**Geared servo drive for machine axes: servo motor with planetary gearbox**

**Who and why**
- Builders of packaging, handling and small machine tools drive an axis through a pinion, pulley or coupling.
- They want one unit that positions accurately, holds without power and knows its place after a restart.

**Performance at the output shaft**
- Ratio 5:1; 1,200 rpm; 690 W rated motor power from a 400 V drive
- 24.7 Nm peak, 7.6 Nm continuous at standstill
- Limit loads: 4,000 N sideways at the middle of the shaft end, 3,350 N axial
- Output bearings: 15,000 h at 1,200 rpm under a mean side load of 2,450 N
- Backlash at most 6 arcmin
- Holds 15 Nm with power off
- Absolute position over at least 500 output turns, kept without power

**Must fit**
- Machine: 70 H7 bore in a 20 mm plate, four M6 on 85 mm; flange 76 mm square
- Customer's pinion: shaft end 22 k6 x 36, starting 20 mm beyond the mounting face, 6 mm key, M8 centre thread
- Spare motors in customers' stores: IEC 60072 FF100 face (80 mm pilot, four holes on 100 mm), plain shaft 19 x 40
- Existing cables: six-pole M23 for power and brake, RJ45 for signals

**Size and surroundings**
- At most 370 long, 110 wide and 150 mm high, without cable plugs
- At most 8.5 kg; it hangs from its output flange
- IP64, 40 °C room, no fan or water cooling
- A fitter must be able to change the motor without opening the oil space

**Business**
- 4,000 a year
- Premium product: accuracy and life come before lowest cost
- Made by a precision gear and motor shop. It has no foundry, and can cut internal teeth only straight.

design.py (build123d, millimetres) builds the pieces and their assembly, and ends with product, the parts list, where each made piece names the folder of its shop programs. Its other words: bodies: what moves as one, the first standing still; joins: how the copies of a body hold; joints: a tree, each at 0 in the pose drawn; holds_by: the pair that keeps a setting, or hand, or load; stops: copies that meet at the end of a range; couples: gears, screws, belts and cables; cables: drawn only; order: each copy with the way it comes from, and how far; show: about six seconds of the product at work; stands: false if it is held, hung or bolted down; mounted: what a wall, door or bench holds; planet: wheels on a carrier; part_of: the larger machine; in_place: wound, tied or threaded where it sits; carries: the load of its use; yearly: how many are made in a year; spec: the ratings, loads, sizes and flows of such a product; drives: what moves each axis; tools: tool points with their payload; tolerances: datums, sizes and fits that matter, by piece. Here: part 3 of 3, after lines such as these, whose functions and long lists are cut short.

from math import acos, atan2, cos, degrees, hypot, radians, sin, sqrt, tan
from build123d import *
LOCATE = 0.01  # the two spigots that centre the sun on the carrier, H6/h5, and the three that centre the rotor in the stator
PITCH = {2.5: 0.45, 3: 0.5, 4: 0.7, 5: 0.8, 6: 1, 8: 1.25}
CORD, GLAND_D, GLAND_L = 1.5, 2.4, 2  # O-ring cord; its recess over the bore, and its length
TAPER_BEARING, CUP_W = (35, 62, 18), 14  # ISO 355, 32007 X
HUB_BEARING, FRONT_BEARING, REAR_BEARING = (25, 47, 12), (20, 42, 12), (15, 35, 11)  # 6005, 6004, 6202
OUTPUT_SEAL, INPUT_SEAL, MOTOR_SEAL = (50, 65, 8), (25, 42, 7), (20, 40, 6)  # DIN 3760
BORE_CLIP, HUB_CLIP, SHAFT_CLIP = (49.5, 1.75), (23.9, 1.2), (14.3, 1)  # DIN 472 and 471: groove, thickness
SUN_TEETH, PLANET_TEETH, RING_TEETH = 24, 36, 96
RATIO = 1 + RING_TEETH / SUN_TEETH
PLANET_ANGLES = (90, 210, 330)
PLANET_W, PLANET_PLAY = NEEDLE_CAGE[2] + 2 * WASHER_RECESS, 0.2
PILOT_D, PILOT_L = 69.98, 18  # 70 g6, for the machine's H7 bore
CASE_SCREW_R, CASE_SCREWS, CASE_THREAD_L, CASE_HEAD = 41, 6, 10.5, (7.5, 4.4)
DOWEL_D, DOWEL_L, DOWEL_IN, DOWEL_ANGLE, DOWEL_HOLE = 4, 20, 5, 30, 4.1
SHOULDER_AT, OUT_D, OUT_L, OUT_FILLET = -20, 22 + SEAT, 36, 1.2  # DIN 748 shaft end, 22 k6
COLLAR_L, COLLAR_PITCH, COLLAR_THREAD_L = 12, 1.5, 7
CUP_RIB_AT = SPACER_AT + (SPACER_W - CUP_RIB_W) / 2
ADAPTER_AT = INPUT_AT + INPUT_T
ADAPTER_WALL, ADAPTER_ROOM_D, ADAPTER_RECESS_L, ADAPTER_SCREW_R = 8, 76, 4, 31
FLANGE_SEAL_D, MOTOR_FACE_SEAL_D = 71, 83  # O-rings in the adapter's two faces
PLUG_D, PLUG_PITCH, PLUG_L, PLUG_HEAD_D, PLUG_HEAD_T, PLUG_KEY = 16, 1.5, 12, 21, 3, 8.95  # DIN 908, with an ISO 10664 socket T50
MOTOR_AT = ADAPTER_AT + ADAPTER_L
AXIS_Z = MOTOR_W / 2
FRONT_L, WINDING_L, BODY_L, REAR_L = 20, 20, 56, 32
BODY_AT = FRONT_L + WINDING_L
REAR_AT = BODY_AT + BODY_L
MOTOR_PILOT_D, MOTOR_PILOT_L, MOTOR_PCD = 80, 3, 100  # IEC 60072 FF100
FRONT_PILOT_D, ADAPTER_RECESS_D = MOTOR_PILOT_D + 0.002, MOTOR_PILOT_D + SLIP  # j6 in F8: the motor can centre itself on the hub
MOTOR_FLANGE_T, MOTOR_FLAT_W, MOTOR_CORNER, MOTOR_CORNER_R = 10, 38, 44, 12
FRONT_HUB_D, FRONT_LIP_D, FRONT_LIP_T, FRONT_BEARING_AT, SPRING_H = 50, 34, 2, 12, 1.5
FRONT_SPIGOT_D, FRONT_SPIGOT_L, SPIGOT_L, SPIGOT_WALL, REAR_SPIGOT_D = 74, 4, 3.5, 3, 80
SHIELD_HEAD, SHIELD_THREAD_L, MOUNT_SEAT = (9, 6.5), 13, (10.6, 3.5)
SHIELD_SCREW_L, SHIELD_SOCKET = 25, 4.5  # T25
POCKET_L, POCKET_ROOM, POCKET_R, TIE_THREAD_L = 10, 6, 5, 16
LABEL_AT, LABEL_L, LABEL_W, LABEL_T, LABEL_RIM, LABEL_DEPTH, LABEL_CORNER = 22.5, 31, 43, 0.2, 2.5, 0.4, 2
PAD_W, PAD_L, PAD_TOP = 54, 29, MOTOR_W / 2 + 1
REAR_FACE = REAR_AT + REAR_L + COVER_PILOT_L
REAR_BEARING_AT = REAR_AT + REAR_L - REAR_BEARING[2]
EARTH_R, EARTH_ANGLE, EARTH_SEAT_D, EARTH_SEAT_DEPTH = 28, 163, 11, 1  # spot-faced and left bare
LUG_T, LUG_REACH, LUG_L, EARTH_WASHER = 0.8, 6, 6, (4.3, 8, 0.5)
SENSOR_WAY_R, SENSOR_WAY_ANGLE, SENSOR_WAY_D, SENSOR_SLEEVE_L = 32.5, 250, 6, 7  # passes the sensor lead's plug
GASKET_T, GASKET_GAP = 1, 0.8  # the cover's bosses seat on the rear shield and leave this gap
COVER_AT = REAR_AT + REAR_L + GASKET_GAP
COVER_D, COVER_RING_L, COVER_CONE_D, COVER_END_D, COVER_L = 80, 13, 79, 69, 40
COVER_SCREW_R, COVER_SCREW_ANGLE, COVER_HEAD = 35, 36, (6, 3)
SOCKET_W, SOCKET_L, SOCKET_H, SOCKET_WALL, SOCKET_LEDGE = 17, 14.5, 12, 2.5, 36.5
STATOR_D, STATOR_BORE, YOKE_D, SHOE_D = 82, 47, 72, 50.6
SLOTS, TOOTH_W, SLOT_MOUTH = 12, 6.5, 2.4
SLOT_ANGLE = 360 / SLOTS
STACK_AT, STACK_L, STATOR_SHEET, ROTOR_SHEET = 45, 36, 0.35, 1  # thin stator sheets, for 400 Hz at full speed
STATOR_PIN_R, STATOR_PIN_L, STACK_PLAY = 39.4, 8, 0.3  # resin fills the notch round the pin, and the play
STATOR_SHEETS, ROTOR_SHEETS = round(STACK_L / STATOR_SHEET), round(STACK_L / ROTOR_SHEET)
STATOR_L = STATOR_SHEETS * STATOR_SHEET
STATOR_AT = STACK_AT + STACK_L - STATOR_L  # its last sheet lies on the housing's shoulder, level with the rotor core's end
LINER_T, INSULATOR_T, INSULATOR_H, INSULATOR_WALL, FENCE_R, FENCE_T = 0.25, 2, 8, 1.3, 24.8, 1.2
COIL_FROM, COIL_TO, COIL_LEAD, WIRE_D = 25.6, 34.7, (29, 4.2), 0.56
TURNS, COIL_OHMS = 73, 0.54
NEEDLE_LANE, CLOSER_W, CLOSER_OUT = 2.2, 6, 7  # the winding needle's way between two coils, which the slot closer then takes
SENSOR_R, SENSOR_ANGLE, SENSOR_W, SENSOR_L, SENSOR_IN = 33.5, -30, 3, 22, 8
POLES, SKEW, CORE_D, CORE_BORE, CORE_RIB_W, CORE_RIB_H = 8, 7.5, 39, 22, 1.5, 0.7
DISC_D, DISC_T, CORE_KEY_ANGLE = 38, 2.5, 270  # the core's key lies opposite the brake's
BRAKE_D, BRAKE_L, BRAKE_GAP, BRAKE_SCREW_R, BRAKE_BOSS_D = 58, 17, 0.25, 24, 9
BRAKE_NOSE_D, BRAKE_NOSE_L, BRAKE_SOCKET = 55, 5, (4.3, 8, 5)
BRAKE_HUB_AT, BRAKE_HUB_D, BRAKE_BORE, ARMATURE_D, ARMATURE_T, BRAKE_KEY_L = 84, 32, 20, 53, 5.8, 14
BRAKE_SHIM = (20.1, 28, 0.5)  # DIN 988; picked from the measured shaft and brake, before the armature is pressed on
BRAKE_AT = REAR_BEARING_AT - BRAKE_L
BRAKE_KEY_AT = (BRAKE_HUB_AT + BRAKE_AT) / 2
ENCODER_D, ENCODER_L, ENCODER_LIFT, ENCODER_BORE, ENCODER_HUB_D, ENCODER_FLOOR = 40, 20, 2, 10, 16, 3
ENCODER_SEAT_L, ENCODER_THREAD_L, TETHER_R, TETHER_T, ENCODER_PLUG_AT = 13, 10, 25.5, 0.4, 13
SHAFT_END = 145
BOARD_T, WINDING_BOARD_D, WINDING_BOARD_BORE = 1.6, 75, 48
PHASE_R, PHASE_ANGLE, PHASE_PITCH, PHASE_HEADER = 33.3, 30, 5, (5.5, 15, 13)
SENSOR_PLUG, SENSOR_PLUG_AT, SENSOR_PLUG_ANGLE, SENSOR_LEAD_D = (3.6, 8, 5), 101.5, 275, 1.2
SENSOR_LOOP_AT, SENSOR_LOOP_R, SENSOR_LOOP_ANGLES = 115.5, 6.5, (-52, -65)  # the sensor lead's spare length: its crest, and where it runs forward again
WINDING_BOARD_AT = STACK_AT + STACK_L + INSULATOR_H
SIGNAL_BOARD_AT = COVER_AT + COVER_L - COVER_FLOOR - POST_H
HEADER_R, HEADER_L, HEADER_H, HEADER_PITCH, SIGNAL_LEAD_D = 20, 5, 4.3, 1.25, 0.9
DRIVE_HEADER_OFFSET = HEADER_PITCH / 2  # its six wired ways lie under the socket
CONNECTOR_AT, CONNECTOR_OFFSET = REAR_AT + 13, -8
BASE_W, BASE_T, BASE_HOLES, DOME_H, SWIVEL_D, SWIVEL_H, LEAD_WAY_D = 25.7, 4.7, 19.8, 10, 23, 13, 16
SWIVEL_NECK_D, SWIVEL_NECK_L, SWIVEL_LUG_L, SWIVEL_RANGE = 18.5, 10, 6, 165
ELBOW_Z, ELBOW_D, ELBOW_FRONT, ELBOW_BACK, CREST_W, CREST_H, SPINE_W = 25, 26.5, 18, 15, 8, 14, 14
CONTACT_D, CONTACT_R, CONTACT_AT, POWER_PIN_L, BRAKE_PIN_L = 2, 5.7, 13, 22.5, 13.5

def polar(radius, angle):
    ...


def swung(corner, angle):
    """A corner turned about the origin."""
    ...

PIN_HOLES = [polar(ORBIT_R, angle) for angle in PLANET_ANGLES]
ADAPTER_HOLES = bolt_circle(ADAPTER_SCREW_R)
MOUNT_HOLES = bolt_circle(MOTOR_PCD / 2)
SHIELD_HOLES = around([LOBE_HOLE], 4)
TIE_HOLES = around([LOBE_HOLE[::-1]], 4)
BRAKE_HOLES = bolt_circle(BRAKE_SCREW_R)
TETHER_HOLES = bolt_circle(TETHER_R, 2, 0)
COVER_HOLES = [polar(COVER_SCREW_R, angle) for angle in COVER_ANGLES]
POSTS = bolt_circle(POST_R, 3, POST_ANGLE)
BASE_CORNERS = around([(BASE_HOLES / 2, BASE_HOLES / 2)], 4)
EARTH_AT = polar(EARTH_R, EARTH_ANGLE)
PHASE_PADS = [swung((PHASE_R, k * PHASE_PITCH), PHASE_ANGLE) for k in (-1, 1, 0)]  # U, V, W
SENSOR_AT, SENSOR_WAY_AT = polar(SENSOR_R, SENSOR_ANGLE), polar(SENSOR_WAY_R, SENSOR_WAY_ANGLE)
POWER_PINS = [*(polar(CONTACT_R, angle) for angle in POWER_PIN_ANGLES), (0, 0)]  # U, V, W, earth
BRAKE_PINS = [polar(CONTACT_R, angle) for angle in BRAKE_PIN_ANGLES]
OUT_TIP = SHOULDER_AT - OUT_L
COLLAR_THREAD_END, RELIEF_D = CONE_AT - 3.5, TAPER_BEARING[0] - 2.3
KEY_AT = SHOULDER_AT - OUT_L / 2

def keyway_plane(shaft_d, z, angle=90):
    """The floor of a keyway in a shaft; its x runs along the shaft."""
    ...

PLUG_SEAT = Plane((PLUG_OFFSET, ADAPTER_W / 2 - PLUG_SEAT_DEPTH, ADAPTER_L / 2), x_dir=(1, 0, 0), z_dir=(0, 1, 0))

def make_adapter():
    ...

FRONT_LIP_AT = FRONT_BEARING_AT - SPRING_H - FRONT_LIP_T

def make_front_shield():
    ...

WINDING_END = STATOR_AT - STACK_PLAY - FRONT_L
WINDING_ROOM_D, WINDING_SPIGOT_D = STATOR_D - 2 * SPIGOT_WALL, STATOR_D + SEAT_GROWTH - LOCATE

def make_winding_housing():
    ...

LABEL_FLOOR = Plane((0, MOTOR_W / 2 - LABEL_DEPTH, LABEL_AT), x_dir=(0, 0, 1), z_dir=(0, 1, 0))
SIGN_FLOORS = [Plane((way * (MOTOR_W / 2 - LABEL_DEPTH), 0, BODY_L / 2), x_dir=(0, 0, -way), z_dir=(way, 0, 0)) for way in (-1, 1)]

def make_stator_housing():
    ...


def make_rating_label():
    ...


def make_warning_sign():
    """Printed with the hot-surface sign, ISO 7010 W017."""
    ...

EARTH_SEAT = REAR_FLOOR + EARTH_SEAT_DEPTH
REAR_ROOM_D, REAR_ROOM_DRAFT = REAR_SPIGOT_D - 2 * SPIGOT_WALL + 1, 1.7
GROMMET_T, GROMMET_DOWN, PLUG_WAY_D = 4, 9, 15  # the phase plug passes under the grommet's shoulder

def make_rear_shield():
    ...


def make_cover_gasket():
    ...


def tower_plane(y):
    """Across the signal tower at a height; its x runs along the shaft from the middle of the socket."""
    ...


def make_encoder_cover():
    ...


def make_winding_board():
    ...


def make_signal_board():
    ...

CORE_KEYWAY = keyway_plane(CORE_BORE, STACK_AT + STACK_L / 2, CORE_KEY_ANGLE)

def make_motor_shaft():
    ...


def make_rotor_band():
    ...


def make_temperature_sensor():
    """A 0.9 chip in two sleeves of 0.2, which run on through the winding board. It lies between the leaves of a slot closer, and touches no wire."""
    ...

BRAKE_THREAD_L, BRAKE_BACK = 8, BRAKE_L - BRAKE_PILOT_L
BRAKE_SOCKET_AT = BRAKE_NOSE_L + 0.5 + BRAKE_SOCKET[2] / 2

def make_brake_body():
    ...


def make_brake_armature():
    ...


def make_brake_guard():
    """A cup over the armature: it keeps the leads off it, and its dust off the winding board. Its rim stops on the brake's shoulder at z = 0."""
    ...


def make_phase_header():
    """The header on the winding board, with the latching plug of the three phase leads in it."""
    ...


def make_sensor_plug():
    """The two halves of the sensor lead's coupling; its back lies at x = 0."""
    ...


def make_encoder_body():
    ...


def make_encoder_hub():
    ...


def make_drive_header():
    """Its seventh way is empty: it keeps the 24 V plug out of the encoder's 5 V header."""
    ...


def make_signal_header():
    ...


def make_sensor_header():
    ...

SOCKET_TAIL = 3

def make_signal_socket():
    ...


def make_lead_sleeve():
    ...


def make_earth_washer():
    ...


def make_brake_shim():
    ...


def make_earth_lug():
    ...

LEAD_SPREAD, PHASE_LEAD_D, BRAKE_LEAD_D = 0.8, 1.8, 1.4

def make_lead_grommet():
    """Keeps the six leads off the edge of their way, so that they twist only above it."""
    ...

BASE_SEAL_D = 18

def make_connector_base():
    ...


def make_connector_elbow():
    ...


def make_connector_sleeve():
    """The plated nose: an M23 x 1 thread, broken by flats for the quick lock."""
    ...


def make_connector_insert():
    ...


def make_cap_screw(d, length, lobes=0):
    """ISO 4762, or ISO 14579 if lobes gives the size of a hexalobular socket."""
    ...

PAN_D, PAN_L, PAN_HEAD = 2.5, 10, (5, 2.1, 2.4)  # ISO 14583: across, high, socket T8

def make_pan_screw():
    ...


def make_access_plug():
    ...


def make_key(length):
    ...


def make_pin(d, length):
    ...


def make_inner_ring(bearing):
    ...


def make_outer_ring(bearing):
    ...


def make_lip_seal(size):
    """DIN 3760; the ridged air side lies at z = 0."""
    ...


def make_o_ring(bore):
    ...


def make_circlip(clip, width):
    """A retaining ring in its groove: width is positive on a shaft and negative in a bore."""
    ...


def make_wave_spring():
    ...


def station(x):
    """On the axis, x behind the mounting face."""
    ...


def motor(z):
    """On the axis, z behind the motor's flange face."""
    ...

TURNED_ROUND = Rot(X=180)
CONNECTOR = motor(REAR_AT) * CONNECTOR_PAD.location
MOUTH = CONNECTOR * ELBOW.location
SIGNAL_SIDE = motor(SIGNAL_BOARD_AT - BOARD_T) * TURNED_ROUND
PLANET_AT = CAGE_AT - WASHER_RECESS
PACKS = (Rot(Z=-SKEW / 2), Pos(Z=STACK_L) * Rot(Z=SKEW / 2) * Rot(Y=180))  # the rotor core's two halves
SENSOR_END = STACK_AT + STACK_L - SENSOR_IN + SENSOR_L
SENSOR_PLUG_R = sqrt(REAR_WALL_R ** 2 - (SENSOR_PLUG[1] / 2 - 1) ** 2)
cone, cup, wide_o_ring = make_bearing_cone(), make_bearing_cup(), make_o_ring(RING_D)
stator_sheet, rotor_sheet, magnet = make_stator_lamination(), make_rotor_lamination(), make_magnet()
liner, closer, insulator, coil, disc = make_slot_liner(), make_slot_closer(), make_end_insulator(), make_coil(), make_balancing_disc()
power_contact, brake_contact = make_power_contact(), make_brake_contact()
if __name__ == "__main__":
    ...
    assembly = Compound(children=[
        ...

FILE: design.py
        station(ADAPTER_AT) * make_adapter(),  # Adapter-1
        station(ADAPTER_AT + GLAND_D / 4) * make_o_ring(FLANGE_SEAL_D),  # Flange O-ring-1
        motor(-GLAND_D / 4) * make_o_ring(MOTOR_FACE_SEAL_D),  # Motor O-ring-1
        *[station(ADAPTER_AT + ADAPTER_WALL) * Pos(at) * make_cap_screw(5, 16) for at in ADAPTER_HOLES],  # Adapter screw
        station(ADAPTER_AT) * PLUG_SEAT.location * make_access_plug(),  # Access plug-1
        station(ADAPTER_AT) * PLUG_SEAT.location * Pos(Z=-GLAND_D / 4) * make_o_ring(PLUG_D),  # Adapter O-ring-1

        motor(0) * make_front_shield(),  # Front shield-1
        motor(FRONT_LIP_AT) * TURNED_ROUND * make_lip_seal(MOTOR_SEAL),  # Motor seal-1
        *[motor(MOTOR_FLANGE_T - MOUNT_SEAT[1]) * Pos(at) * make_cap_screw(6, 16) for at in MOUNT_HOLES],  # Mounting screw
        *[motor(SHIELD_HEAD[1]) * Pos(at) * TURNED_ROUND * make_cap_screw(5, SHIELD_SCREW_L, SHIELD_SOCKET) for at in SHIELD_HOLES],  # Shield screw
        motor(FRONT_L) * make_winding_housing(),  # Winding housing-1
        *[motor(FRONT_L + POCKET_L) * Pos(at) * TURNED_ROUND * make_cap_screw(6, 80) for at in TIE_HOLES],  # Tie screw
        motor(BODY_AT) * make_stator_housing(),  # Stator housing-1
        motor(BODY_AT) * LABEL_FLOOR.location * make_rating_label(),  # Rating label-1
        *[motor(BODY_AT) * floor.location * make_warning_sign() for floor in SIGN_FLOORS],  # Warning sign
        motor(BODY_AT + LABEL_AT) * Pos(0, STATOR_PIN_R) * Rot(X=-90) * make_pin(DOWEL_D, STATOR_PIN_L),  # Stator pin-1
        motor(REAR_AT) * make_rear_shield(),  # Rear shield-1
        motor(FRONT_L + GLAND_L / 2) * wide_o_ring,  # Housing O-ring-2
        motor(BODY_AT + GLAND_L / 2) * make_o_ring(STATOR_D),  # Stator O-ring-1
        motor(REAR_AT - GLAND_L / 2) * make_o_ring(REAR_SPIGOT_D),  # Rear O-ring-1
        *[motor(STATOR_AT + k * STATOR_SHEET) * stator_sheet for k in range(STATOR_SHEETS)],  # Stator lamination
        *[motor(STATOR_AT - INSULATOR_T) * Rot(Z=k * SLOT_ANGLE) * liner for k in range(SLOTS)],  # Slot liner
        motor(STATOR_AT) * TURNED_ROUND * insulator,  # End insulator-1
        motor(STACK_AT + STACK_L) * insulator,  # End insulator-2
        *[motor(STATOR_AT + STATOR_L / 2) * Rot(Z=(k + 0.5) * SLOT_ANGLE) * coil for k in range(SLOTS)],  # Coil
        *[motor(STATOR_AT - CLOSER_OUT) * Rot(Z=k * SLOT_ANGLE) * closer for k in range(SLOTS)],  # Slot closer
        motor(SENSOR_END - SENSOR_L) * Pos(SENSOR_AT) * Rot(Z=SENSOR_ANGLE) * make_temperature_sensor(),  # Temperature sensor-1
        motor(WINDING_BOARD_AT) * make_winding_board(),  # Winding board-1
        motor(WINDING_BOARD_AT + BOARD_T) * Rot(Z=PHASE_ANGLE) * Pos(PHASE_R, 0) * make_phase_header(),  # Phase header-1
        motor(SENSOR_PLUG_AT) * Rot(Z=SENSOR_PLUG_ANGLE) * Pos(SENSOR_PLUG_R, 0) * Rot(Y=-REAR_ROOM_DRAFT) * make_sensor_plug(),  # Sensor plug-1

        motor(0) * make_motor_shaft(),  # Motor shaft-1
        motor(0) * CORE_KEYWAY.location * make_key(STACK_L),  # Core key-1
        *[motor(z) * TURNED_ROUND * disc for z in (STACK_AT, STACK_AT + STACK_L + DISC_T)],  # Balancing disc
        *[motor(STACK_AT) * pack * Pos(Z=k * ROTOR_SHEET) * rotor_sheet for pack in PACKS for k in range(ROTOR_SHEETS // 2)],  # Rotor lamination
        *[motor(STACK_AT + row * STACK_L / 2) * Rot(Z=(row - 0.5) * SKEW + k * 360 / POLES) * magnet for row in (0, 1) for k in range(POLES)],  # Magnet
        motor(STACK_AT) * make_rotor_band(),  # Rotor band-1
        motor(FRONT_BEARING_AT) * make_outer_ring(FRONT_BEARING),  # Front bearing outer-1
        motor(FRONT_BEARING_AT) * make_inner_ring(FRONT_BEARING),  # Front bearing inner-1
        motor(FRONT_BEARING_AT - SPRING_H) * make_wave_spring(),  # Wave spring-1
        motor(REAR_BEARING_AT) * make_outer_ring(REAR_BEARING),  # Rear bearing outer-1
        motor(REAR_BEARING_AT) * make_inner_ring(REAR_BEARING),  # Rear bearing inner-1
        motor(REAR_BEARING_AT + REAR_BEARING[2]) * make_circlip(SHAFT_CLIP, 2.2),  # Shaft circlip-1
        motor(0) * keyway_plane(BRAKE_BORE, BRAKE_KEY_AT).location * make_key(BRAKE_KEY_L),  # Brake key-1
        motor(BRAKE_HUB_AT) * make_brake_shim(),  # Brake shim-1
        motor(BRAKE_HUB_AT + BRAKE_SHIM[2]) * make_brake_armature(),  # Brake armature-1
        motor(BRAKE_AT) * make_brake_body(),  # Brake body-1
        motor(BRAKE_AT + BRAKE_NOSE_L) * make_brake_guard(),  # Brake guard-1
        *[motor(REAR_FACE) * Pos(at) * make_cap_screw(4, 20) for at in BRAKE_HOLES],  # Brake screw
        motor(REAR_AT + EARTH_SEAT) * Pos(EARTH_AT) * Rot(Z=EARTH_ANGLE) * TURNED_ROUND * make_earth_lug(),  # Earth lug-1
        motor(REAR_AT + EARTH_SEAT - LUG_T) * Pos(EARTH_AT) * TURNED_ROUND * make_earth_washer(),  # Earth washer-1
        motor(REAR_AT + EARTH_SEAT - LUG_T - EARTH_WASHER[2]) * Pos(EARTH_AT) * TURNED_ROUND * make_cap_screw(4, 8),  # Earth screw-1
        motor(REAR_FACE - SENSOR_SLEEVE_L) * Pos(SENSOR_WAY_AT) * make_lead_sleeve(),  # Lead sleeve-1

        motor(REAR_FACE) * make_encoder_body(),  # Encoder body-1
        motor(SHAFT_END) * make_encoder_hub(),  # Encoder hub-1
        motor(SHAFT_END + ENCODER_FLOOR) * make_cap_screw(4, 10),  # Encoder screw-1
        *[motor(REAR_FACE + TETHER_T) * Pos(at) * make_cap_screw(3, 6) for at in TETHER_HOLES],  # Support screw
        motor(COVER_AT - (GASKET_T + GASKET_GAP) / 2) * make_cover_gasket(),  # Cover gasket-1
        motor(COVER_AT) * make_encoder_cover(),  # Encoder cover-1
        *[motor(COVER_AT + COVER_RING_L - COVER_HEAD[1]) * Pos(at) * make_cap_screw(3, 16) for at in COVER_HOLES],  # Cover screw
        motor(SIGNAL_BOARD_AT) * TURNED_ROUND * make_signal_board(),  # Signal board-1
        SIGNAL_SIDE * Rot(Z=270) * Pos(HEADER_R, DRIVE_HEADER_OFFSET) * make_drive_header(),  # Drive header-1
        SIGNAL_SIDE * Rot(Z=90) * Pos(HEADER_R, 0) * make_signal_header(),  # Signal header-1
        SIGNAL_SIDE * Pos(HEADER_R, 0) * make_sensor_header(),  # Sensor header-1
        *[SIGNAL_SIDE * Pos(at) * make_cap_screw(2.5, 5) for at in POSTS],  # Board screw
        motor(COVER_AT) * tower_plane(SOCKET_LEDGE).location * make_signal_socket(),  # Signal socket-1

        CONNECTOR * Pos(Z=-GROMMET_DOWN) * make_lead_grommet(),  # Lead grommet-1
        CONNECTOR * make_connector_base(),  # Connector base-1
        CONNECTOR * make_connector_elbow(),  # Connector elbow-1
        MOUTH * make_connector_sleeve(),  # Connector sleeve-1
        MOUTH * make_connector_insert(),  # Connector insert-1
        *[MOUTH * Pos(*at, CONTACT_AT) * power_contact for at in POWER_PINS],  # Power contact
        *[MOUTH * Pos(*at, CONTACT_AT) * brake_contact for at in BRAKE_PINS],  # Brake contact
        CONNECTOR * Pos(Z=GLAND_D / 4) * make_o_ring(BASE_SEAL_D),  # Connector O-ring-1
        *[CONNECTOR * Pos(*at, BASE_T) * make_pan_screw() for at in BASE_CORNERS],  # Connector screw
    ])


# ---------------------------------------------------------------- The product
FORWARD, REARWARD, UPWARD = [-1, 0, 0], [1, 0, 0], [0, 0, 1]
SILVER = "#c4c6c9 paint"
POWER_CONNECTOR = "M23 angled swivel power connector, 6 contacts, 630 V 28 A"
BRAKE = "permanent-magnet holding brake 24 V 12 W, 4 Nm"
ENCODER = "optical absolute multiturn encoder 5 V 0.6 W, 24 + 12 bit, BiSS C serial, rated to 120 C, 10 mm blind hollow shaft"
TAPER = "tapered roller bearing 32007 X, 35x62x18"


def copies(name, count, first=1):
    return [f"{name}-{k}" for k in range(first, first + count)]


def made(name, material, finish, **more):
    return {name: {"folder": name.lower().replace(" ", "_"), "material": material, "finish": finish, **more}}


def bought(what, material, finish, grams, **more):
    return {"bought": what, "material": material, "finish": finish, "grams": grams, **more}


def thread(male, d, start, end, pitch=None):
    return {"male": male, "d": d, "pitch": pitch or PITCH[d], "from": list(start), "to": list(end)}


def held(d, z, *more):
    """A diameter that is held to js6 about its drawn size; more are further ones (d, z) on the same piece."""
    return {"features": [{"at": [size / 2, 0, level], "size": "js6"} for size, level in ((d, z), *more)]}


def put(names, way, travel):
    return {"put": [names] if isinstance(names, str) else names, "from": way, "travel": travel}


def in_motor(at, z, way, body="frame"):
    """A point of a lead inside the motor."""
    return [body, [MOTOR_AT + z, at[0], AXIS_Z + at[1]], way]


def round_axis(radius, angle, z, sense=1):
    """A point of a lead that runs round the brake or the encoder."""
    return in_motor(polar(radius, angle), z, [0, *polar(1, angle + 90 * sense)])


def to_contact(pin):
    """The end of a lead: up through the connector's neck, and round to a contact."""
    x, z = CONNECTOR_OFFSET + LEAD_SPREAD * pin[1], CONNECTOR_AT + LEAD_SPREAD * pin[0]
    height = PAD_TOP + ELBOW_Z + pin[1]
    return [in_motor((x, PAD_TOP - GROMMET_DOWN), z, UPWARD), in_motor((x, PAD_TOP), z, UPWARD), in_motor((x, height - 8), z, UPWARD, "elbow"),
            in_motor((CONNECTOR_OFFSET - CONTACT_AT, height), CONNECTOR_AT + pin[0], [0, -1, 0], "elbow")]


def at_coupling(end, side):
    """A sensor lead at the winding's end (1) or the board's end (-1) of its coupling."""
    return in_motor(swung((COUPLING_R, end * SENSOR_PLUG[1] / 2), SENSOR_PLUG_ANGLE), SENSOR_PLUG_AT + side, [0, *polar(1, SENSOR_PLUG_ANGLE - 90)])


def lead(d, colour, *through):
    return {"d": d, "finish": f"{colour} plastic", "through": list(through)}


PHASE_MOUTH, BRAKE_LEAD_R = WINDING_BOARD_AT + BOARD_T + PHASE_HEADER[2], (BRAKE_D + BRAKE_SOCKET[0]) / 2
COUPLING_R = SENSOR_PLUG_R - SENSOR_PLUG[0] / 2
SENSOR_CORES = ("white", -HEADER_PITCH / 2), ("yellow", HEADER_PITCH / 2)
HEADER_MOUTH, HEADER_LEVEL = HEADER_R + HEADER_L / 2, SIGNAL_BOARD_AT - BOARD_T - 2
LOOP_R, LOOP_LEVEL, PLUG_LEVEL = ENCODER_D / 2 + 4.5, REAR_FACE + 6.5, REAR_FACE + ENCODER_PLUG_AT
SIGNAL_CORES = [(colour, (k - 2.5) * HEADER_PITCH) for k, colour in enumerate(("red", "black", "green", "yellow", "blue", "white"))]
STATOR_STACK, ROTOR_STACK = copies("Stator lamination", STATOR_SHEETS), copies("Rotor lamination", ROTOR_SHEETS)
ROTOR_PACKS = {"front pack": ROTOR_STACK[:ROTOR_SHEETS // 2], "rear pack": ROTOR_STACK[ROTOR_SHEETS // 2:][::-1]}
BOARD_HEADERS = ["Drive header-1", "Signal header-1", "Sensor header-1"]
CONNECTOR_PARTS = ["Connector elbow-1", "Connector sleeve-1", "Connector insert-1", *copies("Power contact", 4), *copies("Brake contact", 2)]

product = {
    "name": "Servo motor with planetary gearbox",
    "yearly": 4000,
    "pieces": {
        **made("Gear housing", "alloy steel 42CrMo4", SILVER),
        **made("Output shaft", "alloy steel 42CrMo4", "steel",
               threads=[thread(True, TAPER_BEARING[0], (0, 0, SHOULDER_AT), (0, 0, COLLAR_THREAD_END), COLLAR_PITCH)]),
        **made("Collar nut", "alloy steel 42CrMo4", "steel", threads=[thread(False, TAPER_BEARING[0], (0, 0, 0), (0, 0, COLLAR_THREAD_L), COLLAR_PITCH)]),
        **made("Preload spacer", "steel C45", "steel"),
        **made("Ring gear", "alloy steel 42CrMo4", SILVER),
        **made("Planet", "case-hardening steel 16MnCr5", "steel"),
        **made("Planet pin", "bearing steel 100Cr6", "steel"),
        **made("Sun", "case-hardening steel 16MnCr5", "steel"),
        **made("Thrust washer", "spring steel", "steel"),
        **made("Input flange", "aluminium 6061-T6", SILVER),
        **made("Input hub", "alloy steel 42CrMo4", "steel"),
        **made("Clamp ring", "steel C45", "blackened steel"),
        **made("Adapter", "aluminium 6061-T6", SILVER),
        **made("Front shield", "aluminium 6061-T6", SILVER),
        **made("Winding housing", "aluminium 6061-T6", SILVER),
        **made("Stator housing", "aluminium 6063-T6", SILVER),
        **made("Rear shield", "aluminium 6061-T6", SILVER),
        **made("Encoder cover", "aluminium 6061-T6", SILVER),
        **made("Cover gasket", "rubber NBR", "black rubber"),
        **made("Rating label", "PET", "#d8d9db plastic"),
        **made("Warning sign", "PET", "#f5c400 plastic"),
        **made("Stator lamination", "electrical steel M270-35A", "steel"),
        **made("Rotor lamination", "steel DC01", "steel"),
        **made("End insulator", "PA6-GF30 V0", "black plastic"),
        **made("Motor shaft", "steel C45", "steel"),
        **made("Balancing disc", "brass C360", "brass"),
        **made("Brake guard", "PA6-GF30 V0", "black plastic"),
        **made("Winding board", "FR4", "green"),
        **made("Signal board", "FR4", "green"),
        "Coil": bought(f"enamelled copper winding wire {WIRE_D}, grade 2, class 200 for inverter duty, {TURNS} turns", "copper", "copper", 17),
        "Slot liner": bought("aramid paper slot liner 0.25", "card", "#e8dfc4 plastic", 0.3),
        "Slot closer": bought("folded aramid paper slot closure and phase separator 0.25", "card", "#e8dfc4 plastic", 0.3),
        "Magnet": bought("NdFeB N38UH arc magnet 14 x 3 x 18", "steel", "nickel", 4.6),
        "Rotor band": bought("aramid banding tape with epoxy", "fabric", "#c9b35a plastic", 2),  # hard once cured
        "Temperature sensor": bought("Pt1000 winding temperature sensor, double-sleeved with double-insulated leads: reinforced insulation to IEC 61800-5-1, 4 kV",
                                     "PET", "white plastic", 0.3),
        "Sensor plug": bought("keyed 2-way wire-to-wire plug and socket, 1.25 mm pitch, rated to 150 C", "PBT-GF30", "white plastic", 0.3),
        "Phase header": bought("keyed 3-way power header with latching plug, 5 mm pitch, 630 V 10 A, rated to 150 C", "PBT-GF30 V0", "white plastic", 2),
        "Brake body": bought(BRAKE, "steel", "zinc steel", 240, threads=[thread(False, 4, (*at, BRAKE_BACK), (*at, BRAKE_BACK - BRAKE_THREAD_L)) for at in BRAKE_HOLES]),
        "Brake armature": bought(BRAKE, "steel", "blackened steel", 120),
        "Encoder body": bought(ENCODER, "aluminium", "aluminium", 70),
        "Encoder hub": bought(ENCODER, "steel", "steel", 17),
        "Drive header": bought("JST GH 7-way header with plug", "PA6", "white plastic", 0.3),
        "Signal header": bought("JST GH 6-way header with plug", "PA6", "white plastic", 0.3),
        "Sensor header": bought("JST GH 2-way header with plug", "PA6", "white plastic", 0.2),
        "Signal socket": bought("sealed, shielded RJ45 socket insert with two supply contacts and lead", "PBT-GF30", "black plastic", 5),
        "Lead grommet": bought("six-hole cable grommet insert for M23, 16 mm", "silicone", "black rubber", 0.9),
        "Lead sleeve": bought("slit silicone cable bush 6 x 2.6 x 7", "silicone", "black rubber", 0.2),
        "Earth washer": bought("serrated lock washer DIN 6798 A 4.3", "spring steel", "zinc steel", 0.15),
        "Earth lug": bought("crimp ring terminal M4, angled", "copper", "tin", 0.6),
        "Connector base": bought(POWER_CONNECTOR, "zinc", "#a9abae paint", 22),
        "Connector elbow": bought(POWER_CONNECTOR, "zinc", "#a9abae paint", 58),
        "Connector sleeve": bought(POWER_CONNECTOR, "zinc", "zinc steel", 11),
        "Connector insert": bought(POWER_CONNECTOR, "PA6", "#c4161c plastic", 4),
        "Power contact": bought(POWER_CONNECTOR, "brass", "gold", 0.6),
        "Brake contact": bought(POWER_CONNECTOR, "brass", "gold", 0.4),
        "Bearing cup": bought(TAPER, "steel", "steel", 80),
        "Bearing cone": bought(TAPER, "steel", "steel", 145),
        "Needle cage": bought("needle roller bearing cage K10x14x13", "steel", "steel", 5),
        # The hub's bearing is open and runs in the gear oil; the rotor's two are sealed and greased. Oil and grease aren't pieces
        "Hub bearing outer": {"bought": "BEARING 6005"},
        "Hub bearing inner": {"bought": "BEARING 6005"},
        "Front bearing outer": {"bought": "BEARING 6004"},
        "Front bearing inner": {"bought": "BEARING 6004"},
        "Rear bearing outer": {"bought": "BEARING 6202"},
        "Rear bearing inner": {"bought": "BEARING 6202"},
        "Wave spring": bought("bearing preload wave spring 41 x 34.5 x 0.4, 3 high when free", "spring steel", "blackened steel", 1.2, flexible=True),
        "Output seal": bought("radial shaft seal DIN 3760 50x65x8 FKM", "rubber FKM", "black rubber", 20),
        "Input seal": bought("radial shaft seal DIN 3760 25x42x7 FKM", "rubber FKM", "black rubber", 10),
        "Motor seal": bought("radial shaft seal DIN 3760 20x40x6 FKM", "rubber FKM", "black rubber", 8),  # no oil reaches it, so its lip is packed with grease
        "Flange O-ring": {"bought": "ORING 71x1.5"},
        "Motor O-ring": {"bought": "ORING 83x1.5"},
        "Housing O-ring": {"bought": "ORING 74x1.5"},
        "Collar O-ring": {"bought": "ORING 32.5x1.5"},
        "Adapter O-ring": {"bought": "ORING 16x1.5"},
        "Input O-ring": {"bought": "ORING 70x1.5"},
        "Stator O-ring": {"bought": "ORING 82x1.5"},
        "Rear O-ring": {"bought": "ORING 80x1.5"},
        "Connector O-ring": {"bought": "ORING 18x1.5"},
        "Bore circlip": bought("circlip DIN 472 47x1.75", "spring steel", "blackened steel", 7, flexible=True),
        "Hub circlip": bought("circlip DIN 471 25x1.2", "spring steel", "blackened steel", 2, flexible=True),
        "Shaft circlip": bought("circlip DIN 471 15x1", "spring steel", "blackened steel", 0.7, flexible=True),
        "Output key": bought("parallel key DIN 6885 A 6x6x32", "steel", "steel", 8.6),
        "Brake key": bought("parallel key DIN 6885 A 6x6x14", "steel", "steel", 3.6),
        "Core key": bought("parallel key DIN 6885 A 6x6x36", "steel", "steel", 9.8),
        "Brake shim": bought("shim ring DIN 988 20x28x0.5", "steel", "steel", 1.2),
        "Clamp pin": bought("slotted spring pin ISO 8752 3x12", "spring steel", "blackened steel", 0.4),
        "Dowel": {"bought": "ISO2338 4x20"},
        "Stator pin": {"bought": "ISO2338 4x8"},
        "Access plug": bought("screw plug DIN 908 M16x1.5, hexalobular socket", "steel", "zinc steel", 23, threads=[thread(True, PLUG_D, (0, 0, 0), (0, 0, -PLUG_L), PLUG_PITCH)]),
        "Fill plug": {"bought": "ISO4026 M6x6"},
        # All screws but the clamp's and the earth's are set in thread-locking compound, which "joins" leaves out
        "Mounting screw": {"bought": "ISO4762 M6x16", "finish": "zinc steel"},
        "Case screw": {"bought": "ISO4762 M4x16"},
        "Clamp screw": {"bought": "ISO4762 M6x20"},
        "Adapter screw": {"bought": "ISO4762 M5x16"},
        "Shield screw": bought("hexalobular socket head cap screw ISO 14579 M5x25", "steel", "blackened steel", 5,
                               threads=[thread(True, 5, (0, 0, 0), (0, 0, -SHIELD_SCREW_L))]),
        "Tie screw": {"bought": "ISO4762 M6x80", "finish": "zinc steel"},
        "Brake screw": {"bought": "ISO4762 M4x20"},
        "Earth screw": {"bought": "ISO4762 M4x8", "finish": "zinc steel"},
        "Encoder screw": {"bought": "ISO4762 M4x10"},
        "Support screw": {"bought": "ISO4762 M3x6"},
        "Cover screw": {"bought": "ISO4762 M3x16", "finish": "zinc steel"},
        "Board screw": {"bought": "ISO4762 M2.5x5"},
        "Connector screw": bought("hexalobular pan head screw ISO 14583 M2.5x10", "steel", "zinc steel", 0.5, threads=[thread(True, PAN_D, (0, 0, 0), (0, 0, -PAN_L))]),
    },
    "bodies": {
        "frame": ["Gear housing-1"],
        "output": ["Output shaft-1", "Output key-1", "Collar nut-1", "Collar O-ring-1", "Preload spacer-1", *copies("Bearing cone", 2),
                   *copies("Planet pin", 3), *copies("Needle cage", 3), *copies("Thrust washer", 6)],
        "rotor": ["Motor shaft-1", "Core key-1", *ROTOR_STACK, *copies("Balancing disc", 2), *copies("Magnet", 2 * POLES), "Rotor band-1",
                  "Front bearing inner-1", "Rear bearing inner-1",
                  "Shaft circlip-1", "Brake shim-1", "Brake key-1", "Brake armature-1", "Encoder hub-1", "Encoder screw-1",
                  "Input hub-1", "Sun-1", "Hub bearing inner-1", "Hub circlip-1", "Clamp ring-1", "Clamp screw-1", "Clamp pin-1"],
        **{f"planet {k}": [f"Planet-{k}"] for k in (1, 2, 3)},
        "elbow": CONNECTOR_PARTS,
    },
    "joins": [
        *[[name, "Gear housing-1", "press"] for name in ("Bearing cup-1", "Bearing cup-2", "Output seal-1", "Dowel-1")],
        *[[name, "Output shaft-1", "press"] for name in (*copies("Bearing cone", 2), *copies("Planet pin", 3), "Output key-1")],
        ["Input seal-1", "Input flange-1", "press"], ["Bore circlip-1", "Input flange-1", "snap"],
        ["Sun-1", "Input hub-1", "press"], ["Hub bearing inner-1", "Input hub-1", "press"], ["Hub circlip-1", "Input hub-1", "snap"],
        ["Clamp ring-1", "Input hub-1", "clamp"], ["Input hub-1", "Motor shaft-1", "clamp"], ["Clamp pin-1", "Clamp ring-1", "press"],
        *[[name, "Motor shaft-1", "press"] for name in (*ROTOR_STACK, *copies("Balancing disc", 2), "Core key-1",
                                                        "Front bearing inner-1", "Rear bearing inner-1", "Brake key-1", "Brake armature-1")],
        ["Motor seal-1", "Front shield-1", "press"], ["Brake guard-1", "Brake body-1", "glue"],  # with the magnets' epoxy
        ["Shaft circlip-1", "Motor shaft-1", "snap"], ["Stator pin-1", "Stator housing-1", "press"],
        ["Collar nut-1", "Output shaft-1", "glue"], ["Fill plug-1", "Input flange-1", "glue"],  # anaerobic compound locks and seals these threads
        *[[a, b, "glue"] for stack in (STATOR_STACK, *ROTOR_PACKS.values()) for a, b in zip(stack, stack[1:])],  # bonded as they are stacked
        *[[name, "Stator housing-1", "press"] for name in STATOR_STACK],  # shrunk in on a 200 C retaining compound, with the housing warm
        # Resin bonds liners, closers, insulators, coils, sensor and pin to all that they touch; one partner each is named
        *[[closer, liner, "glue"] for closer, liner in zip(copies("Slot closer", SLOTS), copies("Slot liner", SLOTS))],
        *[[name, STATOR_STACK[STATOR_SHEETS // 2], "glue"] for name in copies("Slot liner", SLOTS)],
        ["End insulator-1", STATOR_STACK[0], "glue"], ["End insulator-2", STATOR_STACK[-1], "glue"],
        *[[name, "End insulator-2", "glue"] for name in copies("Coil", SLOTS)],
        *[[name, "Winding board-1", "solder"] for name in copies("Coil", SLOTS)],
        ["Temperature sensor-1", f"Slot closer-{round(SENSOR_ANGLE / SLOT_ANGLE) % SLOTS + 1}", "glue"], ["Phase header-1", "Winding board-1", "solder"],
        # Each magnet is glued to every sheet under it, and the band to every magnet
        *[[f"Magnet-{k + 1}", ROTOR_STACK[(2 * (k // POLES) + 1) * ROTOR_SHEETS // 4], "glue"] for k in range(2 * POLES)],
        ["Rotor band-1", "Magnet-1", "glue"], ["Rating label-1", "Stator housing-1", "glue"],
        *[[name, "Stator housing-1", "glue"] for name in copies("Warning sign", 2)],
        ["Signal socket-1", "Encoder cover-1", "glue"], ["Sensor plug-1", "Rear shield-1", "glue"],  # bedded in sealant
        ["Lead grommet-1", "Rear shield-1", "press"], ["Lead sleeve-1", "Rear shield-1", "press"],
        *[[name, "Signal board-1", "solder"] for name in BOARD_HEADERS],
    ],

    "joints": [
        {"name": "output", "type": "hinge", "on": "frame", "moves": "output", "at": [CUP_RIB_AT, 0, AXIS_Z], "axis": REARWARD},
        {"name": "rotor", "type": "hinge", "on": "frame", "moves": "rotor", "at": [MOTOR_AT + STACK_AT, 0, AXIS_Z], "axis": REARWARD},
        *[{"name": f"planet {k}", "type": "hinge", "on": "output", "moves": f"planet {k}", "at": [PLANET_AT + PLANET_W / 2, x, AXIS_Z + y], "axis": REARWARD}
          for k, (x, y) in enumerate(PIN_HOLES, 1)],
        {"name": "connector swivel", "type": "hinge", "on": "frame", "moves": "elbow", "at": [MOTOR_AT + CONNECTOR_AT, CONNECTOR_OFFSET, AXIS_Z + PAD_TOP + DOME_H],
         "axis": UPWARD, "range": [-SWIVEL_RANGE, SWIVEL_RANGE], "holds_by": ["Connector base-1", "Connector elbow-1"]},
    ],
    "stops": [{"joint": "connector swivel", "at": end, "between": ["Connector elbow-1", "Connector base-1"]} for end in (-SWIVEL_RANGE, SWIVEL_RANGE)],
    "couples": [
        *[{"follows": f"planet {k}", "drive": "output", "ratio": -RING_TEETH / PLANET_TEETH, "between": [f"Planet-{k}", "Ring gear-1"]} for k in (1, 2, 3)],
        {"follows": "rotor", "drive": "output", "ratio": RATIO, "between": ["Sun-1", "Planet-1"], "planet": True},
    ],
    # The rotor gives 1.6 Nm at 2.3 A and 5.1 Nm at 7.7 A, and the gears 97%. Rated is at standstill, and falls to 5.3 Nm at 6000 rpm.
    "drives": [{"joint": "output", "by": ["Coil-1", "Magnet-1"], "rated": 7.6, "peak": 24.7, "speed": 7200, "brake": True}],
    "tools": [{"on": "Output shaft-1", "at": [KEY_AT, 0, AXIS_Z], "payload_kg": 408}],  # the shaft has no payload: this is its greatest side load of 4000 N
    # Rails, all from the drive in its cabinet, which fuses them and whose stop circuit takes off the phases and the brake's supply:
    #   U, V, W: inverter on a 600 V link, 2.3 A at standstill, 7.7 A peak; M23 contacts, 0.75 mm2 leads, phase header, winding board, four coils a phase in star
    #   earth: M23 middle contact, 0.75 mm2 lead, ring terminal on a bare spot face under its own screw in the rear shield
    #   brake: 24 V 0.5 A from the drive's brake output; two M23 contacts, two leads, the socket on the brake
    #   signal: 24 V 0.1 A and the two pairs of a 100 Mbit/s link; RJ45 socket, six-core lead, signal board J1
    #   encoder: 5 V 0.12 A from the signal board's converter, BiSS C clock and data pairs; six-core lead from J2
    #   Pt1000: two double-insulated leads, a coupling 8 mm clear of live copper, J3; read by the signal board's controller
    "cables": [
        # The connector comes with its six leads, grommet, plugs and lug on, and goes on the bare rear shield. The leads run part of the way round
        # the brake and its guard, so that they can be plugged in with brake or stator still 20 mm out and turned 15 degrees toward the connector
        *[lead(PHASE_LEAD_D, colour, in_motor(pad, PHASE_MOUTH, REARWARD),
               *(round_axis(radius, angle, CONNECTOR_AT + level) for angle in (PHASE_ANGLE + 22, PHASE_ANGLE + 55)), *to_contact(pin))
          for colour, pad, pin, radius, level in zip(("black", "brown", "grey"), PHASE_PADS, POWER_PINS[2::-1], (32, 34, 32), (4.5, 0.3, 2))],
        lead(PHASE_LEAD_D, "green", in_motor(polar(EARTH_R + LUG_REACH, EARTH_ANGLE), REAR_AT + EARTH_SEAT - LUG_L, FORWARD),
             round_axis(PHASE_R, 148, CONNECTOR_AT + 4, -1), round_axis(PHASE_R, 120, CONNECTOR_AT, -1), *to_contact(POWER_PINS[3])),
        *[lead(BRAKE_LEAD_D, colour, in_motor((-BRAKE_LEAD_R, BRAKE_SOCKET[1] / 2), level := BRAKE_AT + BRAKE_SOCKET_AT + side, UPWARD),
               round_axis(BRAKE_LEAD_R, 150, level, -1), round_axis(BRAKE_LEAD_R + 4, 122, CONNECTOR_AT + LEAD_SPREAD * pin[0], -1), *to_contact(pin))
          for colour, pin, side in zip(("red", "blue"), BRAKE_PINS, (-1, 1))],
        *[lead(SIGNAL_LEAD_D, colour, in_motor((x, HEADER_MOUTH), HEADER_LEVEL, UPWARD), in_motor((x, SOCKET_LEDGE - SOCKET_TAIL), HEADER_LEVEL - 1, UPWARD))
          for colour, x in SIGNAL_CORES],
        # Encoder and sensor leads are laid round the encoder, so that they can be unplugged with the cover held aside
        *[lead(SIGNAL_LEAD_D, colour, in_motor((x, HEADER_MOUTH), PLUG_LEVEL, UPWARD), round_axis(LOOP_R + 3, 115, PLUG_LEVEL + x),
               round_axis(LOOP_R, 150, PLUG_LEVEL + x), round_axis(LOOP_R, 215, PLUG_LEVEL + x), round_axis(LOOP_R + 3, 245, PLUG_LEVEL + x),
               in_motor((x, -HEADER_MOUTH - 6), HEADER_LEVEL - 6, REARWARD), in_motor((x, -HEADER_MOUTH), HEADER_LEVEL, UPWARD)) for colour, x in SIGNAL_CORES],
        *[lead(SENSOR_LEAD_D, colour, in_motor(polar(SENSOR_R + side, SENSOR_ANGLE), SENSOR_END, REARWARD),
               round_axis(SENSOR_R + side, SENSOR_LOOP_ANGLES[0], SENSOR_LOOP_AT, -1),
               in_motor(swung((SENSOR_R + side, -side), SENSOR_LOOP_ANGLES[1]), SENSOR_LOOP_AT - SENSOR_LOOP_R, FORWARD),
               at_coupling(1, side)) for colour, side in SENSOR_CORES],
        *[lead(SENSOR_LEAD_D, colour, at_coupling(-1, side),
               *(in_motor(polar(SENSOR_WAY_R + side, SENSOR_WAY_ANGLE), z, REARWARD) for z in (CONNECTOR_AT + 3, REAR_FACE)),
               *(round_axis(LOOP_R, angle, LOOP_LEVEL - side, -1) for angle in (215, 125, 45)),
               in_motor((HEADER_MOUTH + 6, side), HEADER_LEVEL - 6, REARWARD), in_motor((HEADER_MOUTH, side), HEADER_LEVEL, [0, -1, 0]))
          for colour, side in SENSOR_CORES],
    ],
    "order": [
        {"group": "carrier", "steps": [
            {"put": ["Output shaft-1"]},
            *[step for k, angle in enumerate(PLANET_ANGLES, 1) for step in (
                {"group": f"planet set {k}", "steps": [
                    {"put": [f"Planet-{k}"]}, put(f"Needle cage-{k}", REARWARD, 20),
                    put(f"Thrust washer-{k}", FORWARD, 10), put(f"Thrust washer-{k + 3}", REARWARD, 10)]},
                put(f"@planet set {k}", [0, *polar(1, angle)], 30), put(f"Planet pin-{k}", REARWARD, 30))],
            # The spacer is ground once both bearings have been gauged in their own housing
            put("Bearing cone-2", FORWARD, 95), put("Preload spacer-1", FORWARD, 80)]},
        {"group": "input", "steps": [
            {"group": "hub", "steps": [
                {"put": ["Input hub-1"]}, put("Sun-1", FORWARD, 20),
                put(["Hub bearing inner-1", "Hub bearing outer-1"], REARWARD, 45), put("Hub circlip-1", REARWARD, 30)]},
            {"put": ["Input flange-1"]}, put("@hub", FORWARD, 50), put("Bore circlip-1", FORWARD, 30), put("Input seal-1", REARWARD, 30)]},
        {"group": "motor", "steps": [
            {"group": "stator", "steps": [
                {"group": "wound stack", "steps": [
                    {"put": STATOR_STACK[:1]}, *[put(name, REARWARD, 5) for name in STATOR_STACK[1:]],
                    put(copies("Slot liner", SLOTS), REARWARD, 40), put("End insulator-1", FORWARD, 15), put("End insulator-2", REARWARD, 15),
                    {"put": copies("Coil", SLOTS), "in_place": "wound"}, put(copies("Slot closer", SLOTS), REARWARD, 55),
                    {"group": "winding board", "steps": [{"put": ["Winding board-1"]}, put("Phase header-1", REARWARD, 10)]},
                    put("@winding board", REARWARD, 15), put("Temperature sensor-1", REARWARD, 25)]},
                {"put": ["Stator housing-1"]}, put("@wound stack", FORWARD, 70), put("Stator pin-1", UPWARD, 15),
                put("Stator O-ring-1", FORWARD, 15), put("Rear O-ring-1", REARWARD, 15)]},
            {"group": "rotor", "steps": [
                *[{"group": pack, "steps": [{"put": sheets[:1]}, *[put(name, REARWARD, 5) for name in sheets[1:]]]} for pack, sheets in ROTOR_PACKS.items()],
                {"put": ["Motor shaft-1"]}, put("Balancing disc-1", REARWARD, 105), put("Core key-1", [0, *polar(1, CORE_KEY_ANGLE)], 20),
                *[put(f"@{pack}", REARWARD, 105) for pack in ROTOR_PACKS], put("Balancing disc-2", REARWARD, 70),
                put(copies("Magnet", POLES), FORWARD, 110), put(copies("Magnet", POLES, POLES + 1), REARWARD, 90), {"put": ["Rotor band-1"], "in_place": "wound"},
                put(["Front bearing inner-1", "Front bearing outer-1"], FORWARD, 70),
                put("Brake shim-1", REARWARD, 70), put("Brake key-1", UPWARD, 20), put("Brake armature-1", REARWARD, 70),
                # The rotor is balanced here. The brake's gap is gauged in the open, with its body on the bearing, before the guard covers it
                put("Brake body-1", REARWARD, 50), put(["Rear bearing inner-1", "Rear bearing outer-1"], REARWARD, 35), put("Shaft circlip-1", REARWARD, 25),
                put("Brake guard-1", FORWARD, 150)]},
            {"group": "cover", "steps": [
                {"group": "signal board", "steps": [{"put": ["Signal board-1"]}, put(BOARD_HEADERS, FORWARD, 10)]},
                {"put": ["Encoder cover-1"]}, put("@signal board", FORWARD, 45), put(copies("Board screw", 3), FORWARD, 45),
                put("Signal socket-1", UPWARD, 25)]},
            {"group": "front shield", "steps": [{"put": ["Front shield-1"]}, put("Wave spring-1", REARWARD, 20)]},
            {"put": ["Rear shield-1"]}, put("Sensor plug-1", FORWARD, 20), put("Lead sleeve-1", REARWARD, 15),
            put("Connector O-ring-1", UPWARD, 10), put("Lead grommet-1", UPWARD, 10), put("Connector base-1", UPWARD, 10),
            put(copies("Connector screw", 4), UPWARD, 25), put(CONNECTOR_PARTS, UPWARD, 20),
            put("Earth lug-1", FORWARD, 40), put("Earth washer-1", FORWARD, 40), put("Earth screw-1", FORWARD, 45),
            put("@rotor", FORWARD, 60), put(copies("Brake screw", 4), REARWARD, 25),
            put("@stator", FORWARD, 145), put("Winding housing-1", FORWARD, 90), put(copies("Tie screw", 4), FORWARD, 155),
            put("Housing O-ring-2", FORWARD, 70), put("@front shield", FORWARD, 70), put(copies("Shield screw", 4), FORWARD, 75), put("Motor seal-1", FORWARD, 55),
            put(["Encoder body-1", "Encoder hub-1"], REARWARD, 25), put("Encoder screw-1", REARWARD, 25), put(copies("Support screw", 2), REARWARD, 35),
            put("Cover gasket-1", REARWARD, 35), put("@cover", REARWARD, 35), put(copies("Cover screw", 4), REARWARD, 50), put("Rating label-1", UPWARD, 10),
            put("Warning sign-1", [0, -1, 0], 10), put("Warning sign-2", [0, 1, 0], 10)]},
        {"put": ["Gear housing-1"]}, put("Bearing cup-1", FORWARD, 35), put("Bearing cup-2", REARWARD, 60), put("Dowel-1", REARWARD, 15),
        put("@carrier", REARWARD, 140), put("Bearing cone-1", FORWARD, 70), put("Collar O-ring-1", FORWARD, 55),
        put("Collar nut-1", FORWARD, 55), put("Output seal-1", FORWARD, 55),
        put("Output key-1", UPWARD, 15), put("Housing O-ring-1", REARWARD, 25), put("Ring gear-1", REARWARD, 45), put("Input O-ring-1", REARWARD, 20),
        put("@input", REARWARD, 45), put(copies("Case screw", CASE_SCREWS), REARWARD, 50), put("Fill plug-1", REARWARD, 35),
        {"group": "clamp", "steps": [{"put": ["Clamp ring-1"]}, put("Clamp screw-1", UPWARD, 40)]}, put("@clamp", REARWARD, 35), put("Clamp pin-1", UPWARD, 20),
        {"group": "adapter", "steps": [{"put": ["Adapter-1"]}, put("Flange O-ring-1", FORWARD, 10), put("Motor O-ring-1", REARWARD, 10)]},
        put("@adapter", REARWARD, 35), put(copies("Adapter screw", 4), REARWARD, 50),
        # The motor is lowered in with the output pointing down, so the hub is clamped with all its float behind it
        put("@motor", REARWARD, 50), put(copies("Mounting screw", 4), REARWARD, 190), put("Adapter O-ring-1", UPWARD, 10), put("Access plug-1", UPWARD, 25),
    ],
    "show": [{"move": {"output": 90}, "seconds": 1}, {"move": {"output": 180}, "seconds": 1}, {"move": {"output": -180}, "seconds": 2},
             {"move": {"output": 360}, "seconds": 2, "steady": True}],
    # 4000 N across and 3350 N along are the shaft's limits; its bearings last 20,000 h at 1200 rpm under a mean side load of 2450 N
    "carries": [{"on": ["Output shaft-1"], "newtons": 4000}],
    "tolerances": {"Gear housing": held(PILOT_D, -PILOT_L / 2), "Output shaft": held(OUT_D, KEY_AT),
                   "Front shield": held(FRONT_SPIGOT_D - LOCATE, FRONT_L + FRONT_SPIGOT_L / 2, (FRONT_PILOT_D, -MOTOR_PILOT_L / 2)),
                   "Winding housing": held(WINDING_SPIGOT_D, (WINDING_L + WINDING_END) / 2), "Rear shield": held(REAR_SPIGOT_D - LOCATE, -SPIGOT_L / 2)},
    "stands": False,
    "mounted": ["Gear housing-1"],
    "part_of": "machine axis",
    "spec": {"grams": 7500, "size": [336, 96, 136], "volts": 400, "watts": 690, "ip": 64, "mates": [["Gear housing-1", "PCD 85"]],
             "loads": [{"on": "Output shaft-1", "newtons": 4000, "way": [0, 0, -1], "at": [KEY_AT, 0, AXIS_Z]},
                       {"on": "Output shaft-1", "newtons": 3350, "way": REARWARD, "at": [OUT_TIP, 0, AXIS_Z]},
                       {"joint": "output", "newton_metres": 24.7}]},
}
